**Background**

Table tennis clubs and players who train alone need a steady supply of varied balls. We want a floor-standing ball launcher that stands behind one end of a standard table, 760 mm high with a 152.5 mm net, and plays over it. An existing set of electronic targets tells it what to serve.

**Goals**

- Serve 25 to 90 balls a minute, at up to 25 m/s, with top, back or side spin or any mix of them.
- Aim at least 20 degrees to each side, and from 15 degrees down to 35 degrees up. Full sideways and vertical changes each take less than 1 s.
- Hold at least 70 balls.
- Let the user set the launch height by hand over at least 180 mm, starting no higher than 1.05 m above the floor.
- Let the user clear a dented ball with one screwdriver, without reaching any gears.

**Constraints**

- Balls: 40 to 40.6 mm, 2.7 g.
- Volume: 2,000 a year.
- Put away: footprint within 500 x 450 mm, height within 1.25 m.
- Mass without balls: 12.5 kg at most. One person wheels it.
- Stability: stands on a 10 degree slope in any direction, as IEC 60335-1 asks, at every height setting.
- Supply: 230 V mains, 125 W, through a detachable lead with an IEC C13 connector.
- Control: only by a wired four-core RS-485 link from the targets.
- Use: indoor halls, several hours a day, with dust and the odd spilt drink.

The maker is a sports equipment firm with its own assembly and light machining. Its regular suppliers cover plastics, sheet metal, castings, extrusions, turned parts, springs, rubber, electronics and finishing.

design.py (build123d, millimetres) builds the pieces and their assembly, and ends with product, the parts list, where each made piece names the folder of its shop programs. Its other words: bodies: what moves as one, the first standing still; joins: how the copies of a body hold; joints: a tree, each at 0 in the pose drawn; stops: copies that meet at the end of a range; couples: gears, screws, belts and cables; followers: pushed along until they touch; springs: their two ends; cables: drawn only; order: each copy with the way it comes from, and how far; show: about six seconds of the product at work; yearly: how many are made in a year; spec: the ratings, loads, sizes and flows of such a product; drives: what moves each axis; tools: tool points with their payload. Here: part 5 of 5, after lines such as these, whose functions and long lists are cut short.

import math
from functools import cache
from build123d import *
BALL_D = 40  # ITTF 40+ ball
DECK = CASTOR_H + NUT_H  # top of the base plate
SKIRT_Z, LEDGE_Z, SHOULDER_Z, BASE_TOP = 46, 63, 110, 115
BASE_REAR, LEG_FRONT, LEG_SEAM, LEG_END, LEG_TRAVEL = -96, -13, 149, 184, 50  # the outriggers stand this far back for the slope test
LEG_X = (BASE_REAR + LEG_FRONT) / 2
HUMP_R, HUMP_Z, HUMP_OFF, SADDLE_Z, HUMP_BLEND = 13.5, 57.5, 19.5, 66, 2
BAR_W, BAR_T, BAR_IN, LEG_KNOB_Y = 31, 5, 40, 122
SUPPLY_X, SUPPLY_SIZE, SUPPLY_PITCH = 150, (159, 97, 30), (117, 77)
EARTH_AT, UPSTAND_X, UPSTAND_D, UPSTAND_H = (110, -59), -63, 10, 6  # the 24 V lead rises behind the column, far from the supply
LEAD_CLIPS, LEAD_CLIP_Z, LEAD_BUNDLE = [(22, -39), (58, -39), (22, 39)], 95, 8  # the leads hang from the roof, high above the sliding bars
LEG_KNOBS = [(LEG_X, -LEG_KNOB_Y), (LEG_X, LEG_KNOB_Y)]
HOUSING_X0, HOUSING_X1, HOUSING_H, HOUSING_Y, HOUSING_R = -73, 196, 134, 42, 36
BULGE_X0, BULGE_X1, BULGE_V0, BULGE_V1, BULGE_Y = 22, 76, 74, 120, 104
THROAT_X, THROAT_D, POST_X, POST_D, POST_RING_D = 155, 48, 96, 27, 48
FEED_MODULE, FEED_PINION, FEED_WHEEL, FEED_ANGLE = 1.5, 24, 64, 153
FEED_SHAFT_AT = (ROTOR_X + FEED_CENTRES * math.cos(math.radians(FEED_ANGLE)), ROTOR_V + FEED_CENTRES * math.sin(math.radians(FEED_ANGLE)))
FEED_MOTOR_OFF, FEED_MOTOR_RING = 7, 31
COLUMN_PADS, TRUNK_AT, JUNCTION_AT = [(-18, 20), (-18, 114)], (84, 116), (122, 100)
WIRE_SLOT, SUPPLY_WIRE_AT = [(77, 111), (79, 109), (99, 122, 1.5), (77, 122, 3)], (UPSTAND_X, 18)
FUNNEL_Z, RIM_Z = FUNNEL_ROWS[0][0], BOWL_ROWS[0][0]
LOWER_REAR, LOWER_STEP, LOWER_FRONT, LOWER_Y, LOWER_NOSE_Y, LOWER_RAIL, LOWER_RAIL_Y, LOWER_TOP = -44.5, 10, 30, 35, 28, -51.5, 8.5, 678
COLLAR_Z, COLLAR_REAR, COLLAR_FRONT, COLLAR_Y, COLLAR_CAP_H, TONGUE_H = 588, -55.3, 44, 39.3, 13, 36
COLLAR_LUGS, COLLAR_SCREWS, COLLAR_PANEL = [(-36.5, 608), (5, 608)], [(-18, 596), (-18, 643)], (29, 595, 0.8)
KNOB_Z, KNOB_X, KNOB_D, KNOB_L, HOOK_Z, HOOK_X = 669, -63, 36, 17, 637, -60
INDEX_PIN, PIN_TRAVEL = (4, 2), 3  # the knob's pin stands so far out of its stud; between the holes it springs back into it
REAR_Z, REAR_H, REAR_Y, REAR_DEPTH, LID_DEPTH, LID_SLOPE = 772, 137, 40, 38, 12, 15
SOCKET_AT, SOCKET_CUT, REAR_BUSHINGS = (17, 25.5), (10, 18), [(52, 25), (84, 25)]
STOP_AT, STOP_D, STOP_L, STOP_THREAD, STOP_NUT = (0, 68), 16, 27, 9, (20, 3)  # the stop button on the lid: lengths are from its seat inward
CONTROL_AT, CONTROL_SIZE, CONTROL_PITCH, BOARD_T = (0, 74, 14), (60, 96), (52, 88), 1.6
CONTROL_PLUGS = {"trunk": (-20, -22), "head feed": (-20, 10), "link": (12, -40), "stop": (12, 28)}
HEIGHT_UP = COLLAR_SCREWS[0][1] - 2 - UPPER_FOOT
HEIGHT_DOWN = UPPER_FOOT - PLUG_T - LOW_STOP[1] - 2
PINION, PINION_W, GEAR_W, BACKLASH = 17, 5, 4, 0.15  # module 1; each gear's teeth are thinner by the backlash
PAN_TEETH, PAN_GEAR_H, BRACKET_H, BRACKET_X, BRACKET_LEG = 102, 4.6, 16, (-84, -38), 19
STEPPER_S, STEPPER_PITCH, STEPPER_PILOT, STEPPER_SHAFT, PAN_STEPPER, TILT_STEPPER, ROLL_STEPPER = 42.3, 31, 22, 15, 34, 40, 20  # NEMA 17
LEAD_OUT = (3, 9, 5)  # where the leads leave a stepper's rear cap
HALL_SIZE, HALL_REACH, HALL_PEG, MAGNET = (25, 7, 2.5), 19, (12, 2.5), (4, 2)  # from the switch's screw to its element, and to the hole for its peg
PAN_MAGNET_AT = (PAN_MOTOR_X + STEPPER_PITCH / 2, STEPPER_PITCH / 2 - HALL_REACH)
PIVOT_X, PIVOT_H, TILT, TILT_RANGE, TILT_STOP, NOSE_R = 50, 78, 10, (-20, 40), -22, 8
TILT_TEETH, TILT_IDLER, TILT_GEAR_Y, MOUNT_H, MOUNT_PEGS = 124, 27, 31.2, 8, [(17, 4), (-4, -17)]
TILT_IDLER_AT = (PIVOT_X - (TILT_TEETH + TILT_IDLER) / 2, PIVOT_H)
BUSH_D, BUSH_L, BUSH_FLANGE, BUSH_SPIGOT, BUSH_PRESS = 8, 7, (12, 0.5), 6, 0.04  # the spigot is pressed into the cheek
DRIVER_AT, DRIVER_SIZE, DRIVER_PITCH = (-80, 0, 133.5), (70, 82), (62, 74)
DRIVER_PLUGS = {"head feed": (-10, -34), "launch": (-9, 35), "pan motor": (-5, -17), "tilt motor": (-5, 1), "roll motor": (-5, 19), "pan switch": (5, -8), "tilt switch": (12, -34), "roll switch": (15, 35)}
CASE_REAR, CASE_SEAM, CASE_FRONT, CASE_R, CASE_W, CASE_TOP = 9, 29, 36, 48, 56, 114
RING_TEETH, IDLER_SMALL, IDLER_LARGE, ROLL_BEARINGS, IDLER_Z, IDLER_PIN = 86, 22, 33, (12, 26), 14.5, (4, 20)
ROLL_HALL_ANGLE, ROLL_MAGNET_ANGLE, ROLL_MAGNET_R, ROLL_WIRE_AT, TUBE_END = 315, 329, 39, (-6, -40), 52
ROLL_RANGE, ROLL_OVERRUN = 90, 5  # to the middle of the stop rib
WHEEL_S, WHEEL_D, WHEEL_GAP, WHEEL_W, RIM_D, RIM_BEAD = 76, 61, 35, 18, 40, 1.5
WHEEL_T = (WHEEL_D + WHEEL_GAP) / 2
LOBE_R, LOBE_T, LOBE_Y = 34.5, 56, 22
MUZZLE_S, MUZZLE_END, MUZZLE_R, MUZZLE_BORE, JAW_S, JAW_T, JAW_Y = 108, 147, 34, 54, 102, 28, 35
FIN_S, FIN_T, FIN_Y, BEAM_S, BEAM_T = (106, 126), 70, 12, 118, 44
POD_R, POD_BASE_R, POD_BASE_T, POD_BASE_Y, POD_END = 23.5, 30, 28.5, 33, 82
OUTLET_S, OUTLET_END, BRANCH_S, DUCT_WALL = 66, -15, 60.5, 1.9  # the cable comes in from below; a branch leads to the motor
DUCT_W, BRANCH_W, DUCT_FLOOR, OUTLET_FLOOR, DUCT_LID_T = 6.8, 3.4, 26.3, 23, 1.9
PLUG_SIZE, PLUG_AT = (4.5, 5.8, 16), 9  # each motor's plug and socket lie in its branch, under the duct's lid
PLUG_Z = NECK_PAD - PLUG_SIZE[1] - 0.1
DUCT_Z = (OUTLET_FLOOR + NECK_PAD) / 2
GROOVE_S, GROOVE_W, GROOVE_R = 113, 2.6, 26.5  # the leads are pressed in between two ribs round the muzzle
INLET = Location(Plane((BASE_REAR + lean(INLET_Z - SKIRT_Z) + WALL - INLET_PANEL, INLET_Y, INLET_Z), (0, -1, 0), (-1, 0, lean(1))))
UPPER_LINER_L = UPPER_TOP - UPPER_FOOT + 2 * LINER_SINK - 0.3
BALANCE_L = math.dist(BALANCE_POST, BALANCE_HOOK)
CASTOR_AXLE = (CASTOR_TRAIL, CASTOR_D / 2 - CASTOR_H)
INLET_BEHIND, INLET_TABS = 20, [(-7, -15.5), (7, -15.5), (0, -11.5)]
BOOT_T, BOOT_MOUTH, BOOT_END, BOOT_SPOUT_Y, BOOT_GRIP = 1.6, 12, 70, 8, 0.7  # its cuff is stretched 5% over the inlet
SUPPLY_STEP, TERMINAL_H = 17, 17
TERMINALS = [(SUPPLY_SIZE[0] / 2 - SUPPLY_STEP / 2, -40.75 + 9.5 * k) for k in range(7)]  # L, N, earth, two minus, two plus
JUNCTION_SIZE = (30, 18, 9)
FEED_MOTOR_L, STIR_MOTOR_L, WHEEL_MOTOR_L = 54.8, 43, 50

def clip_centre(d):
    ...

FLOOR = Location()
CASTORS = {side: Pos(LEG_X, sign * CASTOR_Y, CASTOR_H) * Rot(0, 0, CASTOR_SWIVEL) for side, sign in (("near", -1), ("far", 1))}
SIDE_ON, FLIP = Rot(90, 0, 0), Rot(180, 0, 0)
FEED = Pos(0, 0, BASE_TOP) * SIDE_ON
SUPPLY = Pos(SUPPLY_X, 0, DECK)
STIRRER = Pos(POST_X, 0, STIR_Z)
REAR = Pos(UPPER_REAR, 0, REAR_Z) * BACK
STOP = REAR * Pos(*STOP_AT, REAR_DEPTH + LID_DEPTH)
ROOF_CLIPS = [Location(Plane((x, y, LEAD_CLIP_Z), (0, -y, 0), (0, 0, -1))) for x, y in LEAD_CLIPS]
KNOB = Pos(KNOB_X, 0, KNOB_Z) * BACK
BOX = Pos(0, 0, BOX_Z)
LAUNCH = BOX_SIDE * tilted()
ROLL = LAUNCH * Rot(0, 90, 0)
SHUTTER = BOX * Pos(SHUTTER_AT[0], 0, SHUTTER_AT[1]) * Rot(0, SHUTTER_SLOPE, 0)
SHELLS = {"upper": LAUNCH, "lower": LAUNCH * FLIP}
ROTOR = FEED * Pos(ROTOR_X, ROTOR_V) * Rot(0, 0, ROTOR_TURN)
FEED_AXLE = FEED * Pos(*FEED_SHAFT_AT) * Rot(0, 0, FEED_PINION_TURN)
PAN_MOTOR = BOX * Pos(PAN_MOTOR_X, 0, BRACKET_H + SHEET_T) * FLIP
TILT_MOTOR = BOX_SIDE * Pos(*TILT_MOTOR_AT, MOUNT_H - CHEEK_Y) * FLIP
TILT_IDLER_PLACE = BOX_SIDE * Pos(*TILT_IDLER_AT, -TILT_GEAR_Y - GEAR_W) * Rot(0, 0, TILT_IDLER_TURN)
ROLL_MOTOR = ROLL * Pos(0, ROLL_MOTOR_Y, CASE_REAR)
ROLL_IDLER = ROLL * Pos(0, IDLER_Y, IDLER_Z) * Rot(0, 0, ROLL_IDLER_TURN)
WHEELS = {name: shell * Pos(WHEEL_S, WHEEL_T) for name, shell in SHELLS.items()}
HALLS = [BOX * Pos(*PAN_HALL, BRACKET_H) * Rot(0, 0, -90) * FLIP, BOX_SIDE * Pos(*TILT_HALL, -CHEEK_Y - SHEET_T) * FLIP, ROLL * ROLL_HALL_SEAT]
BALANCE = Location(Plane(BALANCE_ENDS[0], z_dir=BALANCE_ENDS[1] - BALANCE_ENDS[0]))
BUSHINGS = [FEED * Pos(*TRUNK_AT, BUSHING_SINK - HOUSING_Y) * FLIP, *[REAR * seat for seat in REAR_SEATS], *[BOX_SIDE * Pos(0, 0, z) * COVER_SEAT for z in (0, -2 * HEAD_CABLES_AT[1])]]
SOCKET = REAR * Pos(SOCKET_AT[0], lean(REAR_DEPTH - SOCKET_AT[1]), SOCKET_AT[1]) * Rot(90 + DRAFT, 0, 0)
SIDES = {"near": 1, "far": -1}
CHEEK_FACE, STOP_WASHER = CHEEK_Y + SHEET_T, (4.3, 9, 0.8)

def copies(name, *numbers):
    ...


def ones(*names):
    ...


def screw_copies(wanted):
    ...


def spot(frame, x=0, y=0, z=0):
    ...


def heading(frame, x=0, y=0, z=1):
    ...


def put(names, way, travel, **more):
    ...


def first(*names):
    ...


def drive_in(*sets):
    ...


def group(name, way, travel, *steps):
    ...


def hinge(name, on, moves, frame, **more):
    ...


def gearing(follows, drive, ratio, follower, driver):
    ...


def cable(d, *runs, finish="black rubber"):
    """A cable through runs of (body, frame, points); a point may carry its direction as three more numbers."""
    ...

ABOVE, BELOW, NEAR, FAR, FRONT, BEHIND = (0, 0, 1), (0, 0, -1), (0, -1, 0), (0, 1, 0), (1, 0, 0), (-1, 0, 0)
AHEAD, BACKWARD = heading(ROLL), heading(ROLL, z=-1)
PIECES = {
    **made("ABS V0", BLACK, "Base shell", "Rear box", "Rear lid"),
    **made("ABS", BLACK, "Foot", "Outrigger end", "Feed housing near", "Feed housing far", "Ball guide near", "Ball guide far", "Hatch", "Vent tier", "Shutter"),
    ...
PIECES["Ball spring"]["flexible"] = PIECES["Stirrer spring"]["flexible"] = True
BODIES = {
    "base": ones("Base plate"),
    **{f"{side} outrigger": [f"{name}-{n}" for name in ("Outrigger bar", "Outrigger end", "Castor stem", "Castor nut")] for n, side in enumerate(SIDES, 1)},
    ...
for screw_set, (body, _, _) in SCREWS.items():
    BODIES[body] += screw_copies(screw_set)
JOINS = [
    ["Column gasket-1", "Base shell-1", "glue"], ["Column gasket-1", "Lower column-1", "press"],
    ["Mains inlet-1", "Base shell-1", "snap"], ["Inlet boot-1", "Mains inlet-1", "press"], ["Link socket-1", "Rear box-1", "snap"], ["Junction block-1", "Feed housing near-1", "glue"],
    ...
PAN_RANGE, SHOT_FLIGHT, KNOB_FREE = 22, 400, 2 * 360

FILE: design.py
JOINTS = [
    *[{"name": f"{side} outrigger", "type": "slide", "on": "base", "moves": f"{side} outrigger", "at": [LEG_X, -sign * LEG_KNOB_Y, DECK], "axis": [0, -sign, 0], "range": [0, LEG_TRAVEL],
       "after": {f"{side} knob": 180}, "holds_by": ["Base shell-1", f"Outrigger bar-{n}"]} for n, (side, sign) in enumerate(SIDES.items(), 1)],
    *[{"name": f"{side} knob", "type": "screw", "on": "base", "moves": f"{side} knob", "at": [*at, SADDLE_Z], "axis": list(ABOVE), "pitch": 1, "range": [0, 21 * 360], "comes_out": True}
      for side, at in zip(SIDES, LEG_KNOBS)],
    *[hinge(f"{side} castor", f"{side} outrigger", f"{side} castor", place) for side, place in CASTORS.items()],
    *[hinge(f"castor wheel {n}", f"{side} castor", f"castor wheel {n}", CASTORS[side] * Pos(CASTOR_AXLE[0], 0, CASTOR_AXLE[1]) * SIDE_ON) for n, side in enumerate(("near", "near", "far", "far"), 1)],
    hinge("feed", "base", "feed rotor", ROTOR * FLIP),
    hinge("feed motor", "base", "feed pinion", FEED_AXLE * FLIP),
    hinge("stirrer", "base", "stirrer", STIRRER),
    {"name": "height knob", "type": "screw", "on": "base", "moves": "height knob", "at": [KNOB_X, 0, KNOB_Z], "axis": list(BEHIND), "pitch": 1.25, "range": [0, 13 * 360], "comes_out": True},
    {"name": "index pin", "type": "slide", "on": "height knob", "moves": "index pin", "at": spot(KNOB), "axis": list(BEHIND), "range": [0, PIN_TRAVEL]},
    {"name": "height", "type": "slide", "on": "base", "moves": "upper column", "at": [0, 0, LOWER_TOP], "axis": list(ABOVE), "range": [-HEIGHT_DOWN, HEIGHT_UP],
     "after": {"height knob": KNOB_FREE}, "holds_by": ["Brake pad-1", "Upper column-1"]},
    hinge("pan", "upper column", "head box", BOX, range=[-PAN_RANGE, PAN_RANGE]),
    hinge("pan motor", "head box", "pan pinion", PAN_MOTOR * FLIP),
    hinge("tilt", "head box", "roll case", LAUNCH, range=[limit - TILT for limit in TILT_RANGE]),
    hinge("shutter", "roll case", "shutter", SHUTTER * SIDE_ON, range=[-72, 42]),
    hinge("tilt idler", "head box", "tilt idler", TILT_IDLER_PLACE),
    hinge("tilt motor", "head box", "tilt pinion", TILT_MOTOR * FLIP),
    hinge("roll", "roll case", "launch head", ROLL, range=[-ROLL_RANGE, ROLL_RANGE]),
    hinge("roll idler", "roll case", "roll idler", ROLL_IDLER),
    hinge("roll motor", "roll case", "roll pinion", ROLL_MOTOR),
    *[hinge(f"{name} wheel", "launch head", f"{name} wheel", place) for name, place in WHEELS.items()],
    {"name": "shot", "type": "slide", "on": "launch head", "moves": "shot", "at": spot(LAUNCH, WHEEL_S), "axis": AHEAD, "range": [0, SHOT_FLIGHT], "loose": True},  # the tyres grip and throw the ball
]


def outrigger_steps(n, side, way):
    return group(f"{side} outrigger", way, LEG_END - BAR_IN, first(f"Outrigger bar-{n}"), put(f"Outrigger end-{n}", ABOVE, 20), *drive_in(f"{side} outrigger"),
                 *group(f"{side} castor", BELOW, 20, first(f"Castor stem-{n}", f"Castor hood-{n}", *copies("Castor wheel", 2 * n - 1, 2 * n)), put(f"Castor nut-{n}", ABOVE, 16)))


def moves(name, *legs):
    """A step of several straight moves, each a way and a length, from the piece's place outward."""
    return {"put": [name], "path": [[round(v * length, 3) for v in way] for way, length in legs]}


def bearing(kind, n):
    return [f"{kind} bearing inner ring-{n}", f"{kind} bearing outer ring-{n}"]


def shell_steps(n, name, outward, inward):
    return [first(f"Launch shell-{n}"), put(f"Insert-{n + 1}", inward, 8), *group(f"{name} motor", outward, 35, first(f"Wheel motor-{n}", f"Wheel motor shaft-{n}"), put(f"Wheel adapter-{n}", inward, 10), put(f"Set screw-{n}", AHEAD, 6)),
            *drive_in(f"{name} motor"), put(f"Motor cap-{n}", outward, 60), *drive_in(f"{name} motor cap"),
            *group(f"{name} wheel", inward, 30, first(f"Wheel rim-{n}"), put(f"Tyre-{n}", inward, WHEEL_W + 2)),  # the tyre comes foamed onto its rim
            put(f"Wheel nut-{n}", inward, 10), put(f"Ball spring-{n}", inward, 30), *drive_in(f"{name} leaf")]


ORDER = [
    first("Base plate-1"), put(copies("Foot", 1, 2), BELOW, 10), put(copies("Foot pad", 1, 2), BELOW, 5), *drive_in("feet"), put("Power supply-1", ABOVE, 10), *drive_in("supply"), put("Earth tag-1", ABOVE, 10), put("Lock washer-1", ABOVE, 10), *drive_in("earth"),
    *group("base shell", ABOVE, 45, first("Base shell-1"), put("Mains inlet-1", heading(INLET), 35), put("Inlet boot-1", heading(INLET, z=-1), 20), put(copies("Lead clip", 1, 2, 3), BELOW, 50), *drive_in("lead clips")),
    *drive_in("base shell"), put("Lower column-1", ABOVE, 70), put(copies("Lock washer", 2, 3, 4, 5), BELOW, 5), *drive_in("lower column"), put("Column gasket-1", ABOVE, LOWER_TOP - BASE_TOP + 5),
    *outrigger_steps(1, "near", NEAR), *outrigger_steps(2, "far", FAR), put(copies("Thumb knob", 1, 2), ABOVE, 20),
    *group("ball guide", FRONT, 80, first("Feed shaft-1"), put("Rotor pin-1", heading(ROTOR, 1, 0, 0), 16), put("Feed rotor-1", FAR, 35),
           *group("far guide", FAR, 35, first("Ball guide far-1"), put("Insert-1", NEAR, 7), put("Liner ring-1", NEAR, 25)), put("Ball guide near-1", NEAR, 45), *drive_in("guide"),
           put(bearing("Feed", 1), FAR, 15), put(bearing("Feed", 2), NEAR, 25), put("Feed gear-1", NEAR, 15), put(copies("E-clip", 1, 2), heading(ROTOR, -1, 0, 0), 12)),
    put("Lower liner-1", ABOVE, LOWER_TOP),
    *group("far housing", FAR, 50, first("Feed housing far-1"), put("Cable bushing-1", FAR, 10)), *drive_in("housing pads"),
    *group("funnel", NEAR, 120, first("Funnel-1"), put(ones("Stirrer motor", "Stirrer motor shaft"), BELOW, 65), *drive_in("stirrer motor"),
           *group("stirrer", ABOVE, 50, first("Stirrer hub-1"), put("Stirrer spring-1", FRONT, 10), put("Stirrer spring-2", BEHIND, 10)), put("Set screw-3", FRONT, 9),
           put("Bowl-1", ABOVE, 10), *drive_in("bowl")),
    *group("near housing", NEAR, 50, first("Feed housing near-1"), put(ones("Feed motor", "Feed motor shaft"), NEAR, 25), *drive_in("feed motor"), put("Feed pinion-1", FAR, 35),
           put("Junction block-1", NEAR, 5), *drive_in("lower cover")), *drive_in("housing", "guide lugs"), put("Hatch-1", NEAR, 45), *drive_in("hatch"),
    *group("lower cover", NEAR, 65, first("Lower cover-1"), put(copies("Cover magnet", 1, 2, 3, 4), FAR, 6)), *drive_in("low stop"),
    put("Collar-1", ABOVE, 95), put("Clamp nut-1", ABOVE, 20), put("Net hook-1", BEHIND, 5), *drive_in("hook"),
    *group("upper column", ABOVE, 260, first("Upper column-1"), put("Slide plug-1", BELOW, 10), *drive_in("slide plug"), put("Upper liner-1", ABOVE, UPPER_LINER_L + 5)),
    put(ones("Height knob", "Index pin"), BEHIND, 20), put(ones("Cable clip", "Washer"), FAR, 5), *drive_in("collar"),
    put("Collar cap-1", ABOVE, 240), *drive_in("collar cap"), put("Brake pad-1", FRONT, 20), put("Brake spring-1", FRONT, 20), put("Brake screw-1", FRONT, 8),
    put("Pan sleeve-1", ABOVE, 10), put("Column cap-1", ABOVE, 45), *drive_in("column cap"),
    *group("pan sector", ABOVE, 35, first("Pan sector-1"), put("Magnet-1", ABOVE, 5)), *drive_in("pan sector"),
    *group("pan hub", ABOVE, 30, first("Pan hub-1"), put(bearing("Joint", 1), BELOW, 10), put("Bearing spacer-1", ABOVE, 16), put(bearing("Joint", 2), ABOVE, 10)), {"put": ["Circlip-1"], "in_place": "opened"},
    *group("near cheek", NEAR, 80, first("Cheek near-1"), put(copies("Clinch nut", 1, 2), ABOVE, 3), put("Clinch nut-9", NEAR, 3), put("Spring post-1", FAR, 6), put("Pivot bush-1", FAR, 3), *drive_in("near pivot"),
           put("Elbow near-1", FAR, 5), *drive_in("elbow", "elbow post"), put("Elbow far-1", FAR, 5), *drive_in("elbow halves")),
    *drive_in("near hub"),
    *group("pan drive", BEHIND, 60, first("Motor bracket-1"), put(copies("Clinch nut", 5, 6), FAR, 3), put(copies("Clinch nut", 7, 8), NEAR, 3), put(ones("Pan stepper", "Pan stepper shaft"), ABOVE, 20),
           *drive_in("pan motor"), put("Hall switch-1", BELOW, 5), *drive_in("pan switch"), put("Pinion-1", BELOW, 10)),
    *drive_in("near bracket"),
    {"group": "roll case", "steps": [
        first("Roll case-1"), put(ones("Roll stepper", "Roll stepper shaft"), BACKWARD, 18), *drive_in("roll motor"), put("Pinion-3", AHEAD, 18),
        put("Motor can-1", BACKWARD, 25), *drive_in("motor can"), put("Hall switch-3", AHEAD, 18), *drive_in("roll switch"), put("Idler pin-1", AHEAD, 20), put("Roll idler-1", AHEAD, 20),
        put(bearing("Joint", 3), AHEAD, 20), *group("roll tube", AHEAD, 22, first("Roll tube-1"), put("Magnet-3", BACKWARD, 10)),
        *group("roll lid", AHEAD, 45, first("Roll lid-1"), put(bearing("Joint", 4), BACKWARD, 12)), *drive_in("roll lid", "roll lid lug")]},
    moves("@roll case", (FAR, BUSH_L - 0.4), (AHEAD, 90)),

    *group("far cheek", FAR, 60, first("Tilt stepper-1", "Tilt stepper shaft-1"), put("Pinion-2", FAR, 15), put("Tilt mount-1", FAR, 16), put("Tilt idler-1", FAR, 16),
           *group("tilt sector", FAR, 10, first("Tilt sector-1"), put("Magnet-2", FAR, 5)),
           *group("far plate", FAR, 10, first("Cheek far-1"), put(copies("Clinch nut", 3, 4), ABOVE, 3), put("Pivot bush-2", NEAR, 3), *drive_in("far pivot")),
           *drive_in("tilt motor"), put("Hall switch-2", FAR, 5), *drive_in("tilt switch")), *drive_in("far hub", "far bracket"), put("Balance spring-1", ABOVE, 20),
    *group("upper shell", NEAR, 45, *shell_steps(1, "upper", NEAR, FAR), put(ones("Beam lamp", "Beam sensor"), FAR, 5), put("Cable collar-1", NEAR, 10)),  # the launch cable's leads are laid into the open shell
    *group("lower shell", FAR, 45, *shell_steps(2, "lower", FAR, NEAR)), *drive_in("upper clamp", "lower clamp", "upper shell", "lower shell"),  # the lower socket is passed out through this shell's window
    put(ones("Motor socket", "Motor plug"), NEAR, 10), put(["Motor socket-2", "Motor plug-2"], FAR, 10),
    moves("Duct lid-1", (BACKWARD, 3), (NEAR, 10)), moves("Duct lid-2", (BACKWARD, 3), (FAR, 10)), *drive_in("upper neck", "lower neck"),
    put("Shutter-1", BEHIND, 20), put("Hinge pin-1", NEAR, 12), put("Hinge pin-2", FAR, 12),
    *group("vent tier", BEHIND, 140, first("Vent tier-1"), put("Top cap-1", ABOVE, 5), *drive_in("top cap"), put("Driver board-1", BELOW, 22), *drive_in("driver board")),
    *group("near cover", NEAR, 70, first("Head cover near-1"), put("Cable bushing-4", BELOW, 10)), *group("far cover", FAR, 90, first("Head cover far-1"), put("Cable bushing-5", BELOW, 10)), *drive_in("covers", "cover tabs"),
    *group("rear box", BEHIND, 15, first("Rear box-1"), put(copies("Cable bushing", 2, 3), FAR, 10), put("Link socket-1", heading(SOCKET), 15)), *drive_in("rear box"),
    put("Control board-1", BEHIND, 30), *drive_in("control board"), *group("rear lid", BEHIND, 30, first("Rear lid-1"), put("Stop button-1", BEHIND, 30), put("Stop nut-1", FRONT, 25)), *drive_in("rear lid"),
    put("Ball-1", AHEAD, 100), put("Ball heap-1", ABOVE, 170),
]

BOARD_FACE = DRIVER_AT[2] - BOARD_T
CLIP_AT = (COLLAR_SCREWS[1][0], COLLAR_Y + 3.9, COLLAR_SCREWS[1][1] + clip_centre(6)[0])
CLIP_LOOP = clip_centre(LEAD_BUNDLE)
JUNCTION_Z = HOUSING_Y + JUNCTION_SIZE[2] / 2
JUNCTION_ROWS = [JUNCTION_AT[1] + side * JUNCTION_SIZE[1] / 2 for side in (-1, 1)]
LEAD_Z = DUCT_FLOOR + 2  # the leads in the launch shells' ducts


def driver_plug(name, way=BELOW):
    x, y = DRIVER_PLUGS[name]
    return (DRIVER_AT[0] + x, -y, BOARD_FACE, *way)


def lead_out(length):
    return (-STEPPER_S / 2 - LEAD_OUT[0], 0, LEAD_OUT[2] / 2 - length, *FRONT)


def control_plug(name, d):
    x, y = CONTROL_PLUGS[name]
    return (x + d, CONTROL_AT[1] + y, CONTROL_AT[2] + BOARD_T + d / 2)


POLES = {1: "red plastic", -1: "black plastic"}


def round_muzzle(side, r, *angles, s=GROOVE_S):
    """Points in the groove round the muzzle, at angles from the near shell's duct."""
    return [(s, side * r * math.sin(math.radians(angle)), r * math.cos(math.radians(angle))) for angle in angles]


def beam_leads(side):
    return [cable(0.8, ("launch head", LAUNCH, (OUTLET_S, -6, LEAD_Z + 1 + pole / 2), (OUTLET_S + 5, side * 2.2, LEAD_Z + 1 + pole / 2), (JAW_S, side * 2.2, LEAD_Z + pole / 2), (GROOVE_S - 4, side * 3.5, LEAD_Z + 2 + pole / 2),
                        *round_muzzle(side, 30.8, 20, 45, 70, s=GROOVE_S + pole / 2), (GROOVE_S + pole / 2, side * (BEAM_T - 6), 4), (GROOVE_S + pole / 2, side * BEAM_T, 3), (BEAM_S + pole, side * (BEAM_T + 3), 0.6)), finish=colour)
            for pole, colour in POLES.items()]


def plug_end(t, pole):
    return (BRANCH_S, t, PLUG_Z + PLUG_SIZE[1] / 2 + pole, 0, 1, 0)


def socket_leads(shell, *run):
    """Two cores of the launch cable, through the duct to a motor's socket."""
    return [cable(1.4, ("launch head", LAUNCH, *[(x + 0.6 * pole, y, z + 0.4 * pole) for x, y, z in run]), ("launch head", shell, plug_end(PLUG_AT, pole)), finish=colour) for pole, colour in POLES.items()]


def wheel_leads(shell):
    """The pigtail that is soldered to a motor before its cap goes on."""
    s, tags = WHEEL_S - 21, LOBE_Y + WHEEL_MOTOR_L + 3
    return [cable(1.4, ("launch head", shell, plug_end(PLUG_AT + PLUG_SIZE[2], pole), (BRANCH_S - 0.5, POD_BASE_T + 2, OUTLET_FLOOR + 3 + pole), (s + 0.7 * pole, WHEEL_T - 6, LOBE_Y + 3),
                        (s + 0.7 * pole, WHEEL_T + 7, LOBE_Y + 4), (s + 7 + pole, WHEEL_T + 17, LOBE_Y + 6), (WHEEL_S - 3 + pole, WHEEL_T + 20.4, LOBE_Y + 17),
                        (WHEEL_S + pole - 1, WHEEL_T + 20.2, LOBE_Y + 44, *ABOVE), *[(WHEEL_S - 3, WHEEL_T + 12, tags + 1, 0, -1, 0)] * (pole < 0),
                        (WHEEL_S, WHEEL_T + pole * 12.5 + 0.3, tags, 0, -1, 0)), finish=colour) for pole, colour in POLES.items()]


def roof_run(aside):
    """Out of the boot's spout and through the two clips under the base's roof."""
    return [("base", INLET, (aside, BOOT_SPOUT_Y, 6 - BOOT_END, *BELOW)), *[("base", clip, (CLIP_LOOP[0] - aside, 0, CLIP_LOOP[1], 0, 1, 0)) for clip in ROOF_CLIPS[:2]]]


def feed_leads():
    x, v = FEED_SHAFT_AT
    return [cable(1.6, ("base", FEED, (x - FEED_MOTOR_OFF + 1.4, v + 12 * pole, HOUSING_Y + FEED_MOTOR_L + 2.2, *FRONT), (BULGE_X1 - 5.5, v + 10 * pole, 88), (BULGE_X1 - 5.5, v - 6 + 3 * pole, 62),
                        (86, 84 + pole, 52), (104, 80 + pole, JUNCTION_Z), (JUNCTION_AT[0] - 9.2 - 2.3 * pole, JUNCTION_ROWS[0], JUNCTION_Z, 0, 1, 0)), finish=colour) for pole, colour in POLES.items()]


def stirrer_leads():
    tags = FUNNEL_Z - BASE_TOP - STIR_MOTOR_L - 4
    return [cable(1.2, ("base", FEED, (POST_X, tags, -7 * pole, 0, -1, 0), (POST_X - 2, 120.5 - pole, 3 - 7 * pole, *ABOVE), (POST_X - 4, 120 - pole, HOUSING_Y - 4, *ABOVE), (104, 124 - pole, 53), (118, 122 - pole, JUNCTION_Z + 2),
                        (JUNCTION_AT[0] + 9.2 - 2.3 * pole, JUNCTION_ROWS[1], JUNCTION_Z, 0, -1, 0)), finish=colour) for pole, colour in POLES.items()]


def switch_leads(across, *runs):
    """Supply, signal and ground of a Hall switch, side by side."""
    return [cable(0.8, *[(body, Pos(Vector(across) * 0.8 * k) * frame, *run) for body, frame, *run in runs], finish=colour) for k, colour in {**POLES, 0: "yellow plastic"}.items()]


# Electrics
#   Mains, 85-264 V: inlet with two-pole switch and 2 A fuse -> supply; earth -> its own screw on the base plate -> the supply's earth terminal.
#   A boot covers the inlet's tabs, and clips hold all leads but the supply's earth to the base's roof. The lower column is earthed through its bare foot and threads, and toothed washers under its screws.
#   24 V, 4.5 A at most, of the supply's 6.5 A: supply -> junction block -> trunk (2 x 0.75 and 4 x 0.25 mm2) -> control board (5 A fuse) -> head feed (4 x 0.75 mm2) -> driver board.
#   5 V, 0.1 A: a regulator on each board, for its controller, the RS-485 link, the Hall switches and the light beam.
#   Feed and stirrer motors: two bridges on the control board, down the trunk, whose ferrules go into the junction block under the white cover; limited to 0.3 and 0.2 A.
#   The controller reads the feed's current: at 0.15 A, about 14 N on a ball, it backs the rotor off by half a finger and tries again, and after three tries stops and beeps.
#   Pan and tilt steppers (1 A) and roll stepper (0.5 A): three chopper modules with heat sinks on the driver board, a lead to each; half current at rest.
#   Wheel motors: two bridges on the driver board, each limited to 1.6 A, through the launch cable and a keyed plug at each motor.
#   What a wheel gives back as it slows goes into a 15 ohm resistor on the control board, which a comparator switches in at 26.6 V; a thermal fuse lies against it.
#   Three Hall switches (home positions) and the light beam (shot counter): inputs of the driver board.
#   The mains switch cuts every drive; the controller stops them when the link falls silent, and bias resistors hold an open link idle.
#   The stop button opens the coil of a 10 A relay on the control board, which feeds all motor bridges and the 15 ohm resistor; after a stop the controller waits for a new command.
#   A sheathed cable is drawn as one line that ends at one of its terminals
CABLES = [
    cable(5, ("base", INLET, (*INLET_TABS[0], -INLET_BEHIND - 8, *BELOW)), *roof_run(-1.4), ("base", FLOOR, (120, -50, 92), (SUPPLY_X + 58, -42, 91)),
          ("base", SUPPLY, (TERMINALS[0][0], TERMINALS[0][1] + 2, TERMINAL_H + 2.5, *BELOW))),  # mains
    cable(2.5, ("base", INLET, (*INLET_TABS[2], -INLET_BEHIND - 8, *BELOW)), *roof_run(2.6), ("base", FLOOR, (EARTH_AT[0] - 17, EARTH_AT[1], DECK + 2, *FRONT)), finish="green plastic"),  # earth
    cable(2.5, ("base", FLOOR, (EARTH_AT[0] - 17, EARTH_AT[1], DECK + 2, *BEHIND), (78, -63, 70), (98, -61, 96), (150, -34, 98), (SUPPLY_X + 58, -23, 91)),
          ("base", SUPPLY, (*TERMINALS[2], TERMINAL_H + 2.5, *BELOW)), finish="green plastic"),  # the supply's earth
    cable(4, ("base", SUPPLY, (*TERMINALS[5], TERMINAL_H + 2.5, *ABOVE), (56, 12, 37), (20, 30, 42)), ("base", FLOOR, (70, 50, 92)), ("base", ROOF_CLIPS[2], (CLIP_LOOP[0], 0, CLIP_LOOP[1], 0, 1, 0)),
          ("base", FLOOR, (-40, 48, 88), (UPSTAND_X, 22, 88), (UPSTAND_X, 0, BASE_TOP - 8, *ABOVE)),
          ("base", FEED, (UPSTAND_X, UPSTAND_H, 0, 0, 1, 0), (*SUPPLY_WIRE_AT, 16), (*SUPPLY_WIRE_AT, HOUSING_Y - 2, *ABOVE), (-52, 26, 53), (-30, 60, 48), (10, 73, 46), (80, 73, 46), (110, 74, 46),
           (JUNCTION_AT[0], JUNCTION_ROWS[0], JUNCTION_Z, 0, 1, 0))),  # 24 V
    *feed_leads(),
    *stirrer_leads(),
    cable(6, ("base", FEED, (JUNCTION_AT[0] - 7, JUNCTION_ROWS[1], JUNCTION_Z, 0, 1, 0), (102, 119, 56), (*TRUNK_AT, HOUSING_Y - 2, *BELOW), (*TRUNK_AT, -HOUSING_Y - 7, *BELOW)),
          ("base", FLOOR, (88, 92, 263), (80, 110, 343), (74, 112, 423), (80, 108, 508), (88, 100, 588), (79, 84, 626), (58, 64, 639), (20, CLIP_AT[1] + 3, CLIP_AT[2] + 1), (*CLIP_AT, *BEHIND)),
          ("upper column", FLOOR, (-58, 150, 632), (-66, 170, 750)), ("upper column", REAR, (-REAR_Y - 7, *REAR_BUSHINGS[0], *FRONT), (10 - REAR_Y, *REAR_BUSHINGS[0], *FRONT), control_plug("trunk", 6))),  # trunk
    cable(3, ("upper column", SOCKET, (0, 0, -12, *BELOW)), ("upper column", REAR, control_plug("link", 3))),  # link
    cable(2, ("upper column", STOP, (STOP_D / 2 - 0.5, 0, 3 - STOP_L, *FRONT)), ("upper column", REAR, (24, 84, 26), control_plug("stop", 2))),  # stop button
    cable(6, ("upper column", REAR, control_plug("head feed", 6), (10 - REAR_Y, *REAR_BUSHINGS[1], *BEHIND), (-REAR_Y - 7, *REAR_BUSHINGS[1], *BEHIND)), ("upper column", FLOOR, (-72, 80, 839), (-92, 86, 815), (-112, 80, 838), (-100, 90, 876)),
          ("head box", BOX, (-50, 96, -26), (-4, 72, -44)), ("head box", BUSHINGS[4], (0, 0, 7, *BELOW), (0, 0, -10, *BELOW)),
          ("head box", BOX, (0, 46.5, 48), (-56, 46.5, 74), (-84, 41, 100), driver_plug("head feed", ABOVE))),  # head feed
    cable(3, ("head box", BOX, driver_plug("pan motor"), (-92, 10, 96), (-99, 3, 64)), ("head box", PAN_MOTOR, lead_out(PAN_STEPPER))),  # pan motor
    cable(3, ("head box", BOX, driver_plug("tilt motor")), ("head box", TILT_MOTOR, lead_out(TILT_STEPPER))),  # tilt motor
    *switch_leads(FAR, ("head box", BOX, driver_plug("pan switch"), (-86, -6, 80), (-92, -7, 24), (-80, -7, 12), (-58, -8, 12.5), (PAN_MAGNET_AT[0] - HALL_SIZE[1] / 2, -2, BRACKET_H - 1.3, *FRONT))),  # pan switch
    *switch_leads(FRONT, ("head box", BOX, driver_plug("tilt switch"), (-74, 38, 108), (-70, 41, 86), (-50, 42, 64), (-24, 41, 63), (TILT_IDLER_AT[0] + 8, CHEEK_FACE + 1.3, PIVOT_H - HALL_SIZE[1] / 2, *ABOVE))),  # tilt switch
    cable(3, ("head box", BOX, driver_plug("roll motor"), (-81, -19, 97), (-62, -19, 80), (-41, -18.5, 86), (-20, -17, 102)), ("roll case", BOX, (8, -12, 106)),
          ("roll case", ROLL_MOTOR * Rot(0, 0, 90), lead_out(ROLL_STEPPER))),  # roll motor; its loop pays out as the head tilts down
    cable(3, ("head box", BOX, driver_plug("roll switch"), (-70, -31, 112), (-68, -29, 92), (-30, -29.5, 76), (12, -30, 62)), ("roll case", BOX, (40, -20, 36)),
          ("roll case", ROLL, (*ROLL_WIRE_AT, CASE_REAR + 1, *ABOVE), (5, -40, 16.5)), ("roll case", HALLS[2], (-3, 0, HALL_SIZE[2] / 2 + 0.3, *FRONT))),  # roll switch
    cable(6, ("head box", BOX, driver_plug("launch"), (-83, -41, 100), (-56, -45.5, 78), (0, -45.5, 52)), ("head box", BUSHINGS[3], (0, 0, -10, *ABOVE), (0, 0, 7, *ABOVE)),
          ("launch head", FLOOR, (56, -42, 823, *FRONT)), ("launch head", LAUNCH, (OUTLET_S - 8, -92, DUCT_Z + 1), (OUTLET_S, -20, DUCT_Z, 0, 1, 0), (OUTLET_S, -6, DUCT_Z, 0, 1, 0))),  # launch cable
    *socket_leads(SHELLS["upper"], (OUTLET_S - 1.5, -6, LEAD_Z), (OUTLET_S - 3, -1, LEAD_Z)),
    *socket_leads(SHELLS["lower"], (OUTLET_S + 1.5, -6, LEAD_Z), (OUTLET_S + 6, 0, LEAD_Z), (JAW_S, 0, LEAD_Z), (GROOVE_S - 4, -2, LEAD_Z + 0.5), *round_muzzle(-1, 28.6, 20, 55, 90, 125, 160),
                 (GROOVE_S - 4, -2, -LEAD_Z - 0.5), (JAW_S, 0, -LEAD_Z), (OUTLET_S, 0, -LEAD_Z)),
    *[lead for shell in SHELLS.values() for lead in wheel_leads(shell)],
    *beam_leads(1),
    *beam_leads(-1),
]

product = {
    "name": "Table tennis robot",
    "yearly": 2000,
    "pieces": PIECES,
    "bodies": BODIES,
    "joins": JOINS,
    "joints": JOINTS,
    "stops": [  # pan, tilt and roll end at the controller's limits, a few degrees short of their hard stops
        *[{"joint": f"{side} outrigger", "at": at, "between": [f"Outrigger bar-{n}", f"Thumb knob-{n}"]} for n, side in enumerate(SIDES, 1) for at in (0, LEG_TRAVEL)],
        *[{"joint": "index pin", "at": at, "between": ones("Index pin", "Height knob")} for at in (0, PIN_TRAVEL)],
        {"joint": "height", "at": -HEIGHT_DOWN, "between": ["Slide plug-1", *screw_copies("low stop")]},
        {"joint": "height", "at": HEIGHT_UP, "between": ["Slide plug-1", screw_copies("collar")[0]]},
    ],
    "followers": [{"joint": "shutter", "between": ones("Shutter", "Vent tier"), "toward": 1}],
    "springs": [{"copy": "Balance spring-1", "from": ["head box", spot(BALANCE)], "to": ["roll case", spot(BALANCE, z=BALANCE_L)]}],
    "couples": [
        gearing("feed motor", "feed", -FEED_WHEEL / FEED_PINION, "Feed pinion-1", "Feed gear-1"),
        gearing("pan motor", "pan", PAN_TEETH / PINION, "Pinion-1", "Pan sector-1"),
        gearing("tilt idler", "tilt", -TILT_TEETH / TILT_IDLER, "Tilt idler-1", "Tilt sector-1"),
        gearing("tilt motor", "tilt idler", -TILT_IDLER / PINION, "Pinion-2", "Tilt idler-1"),
        gearing("roll idler", "roll", -RING_TEETH / IDLER_SMALL, "Roll idler-1", "Roll tube-1"),
        gearing("roll motor", "roll idler", -IDLER_LARGE / PINION, "Pinion-3", "Roll idler-1"),
    ],
    "drives": [
        {"joint": "pan", "by": ones("Pan stepper", "Pan stepper shaft"), "rated": 0.6, "peak": 1, "speed": 120},
        {"joint": "tilt", "by": ["Tilt stepper-1", "Tilt stepper shaft-1"], "rated": 1.2, "peak": 1.9, "speed": 90},
        {"joint": "roll", "by": ones("Roll stepper", "Roll stepper shaft"), "rated": 0.28, "peak": 0.47, "speed": 180},
        *[{"joint": f"{name} wheel", "by": [f"Wheel motor-{n}", f"Wheel motor shaft-{n}"], "rated": 0.028, "peak": 0.033, "speed": 54000} for n, name in enumerate(SHELLS, 1)],
        {"joint": "feed", "by": ones("Feed motor", "Feed motor shaft"), "rated": 1.2, "peak": 1.3, "speed": 135},
        {"joint": "stirrer", "by": ones("Stirrer motor", "Stirrer motor shaft"), "rated": 0.22, "peak": 0.25, "speed": 180},
    ],
    "tools": [{"on": "Launch shell-1", "at": spot(LAUNCH, WHEEL_S), "payload_kg": 0.0027}],
    "cables": CABLES,
    "order": ORDER,
    "show": [
        {"move": {"height knob": KNOB_FREE}, "seconds": 0.5},
        {"move": {"height": 3 * BALL_D}, "seconds": 0.8},
        {"move": {"height knob": 0}, "seconds": 0.5},
        {"move": {"pan": PAN_RANGE, "tilt": 20, "roll": 60, "feed": 72, "stirrer": 180, "upper wheel": 900, "lower wheel": 900}, "seconds": 1.2},
        {"move": {"pan": -PAN_RANGE, "tilt": -20, "roll": -60, "feed": 216, "stirrer": 450, "upper wheel": 2700, "lower wheel": 2700}, "seconds": 1.6},
        {"move": {"pan": 0, "tilt": 0, "roll": 0, "feed": 288, "stirrer": 630, "upper wheel": 3960, "lower wheel": 3960}, "seconds": 1},
        {"move": {"shot": SHOT_FLIGHT, "feed": 360, "stirrer": 720, "upper wheel": 4680, "lower wheel": 4680}, "seconds": 0.6, "steady": True},
    ],
    "spec": {"grams": 11600, "volts": 230, "watts": 125},
}
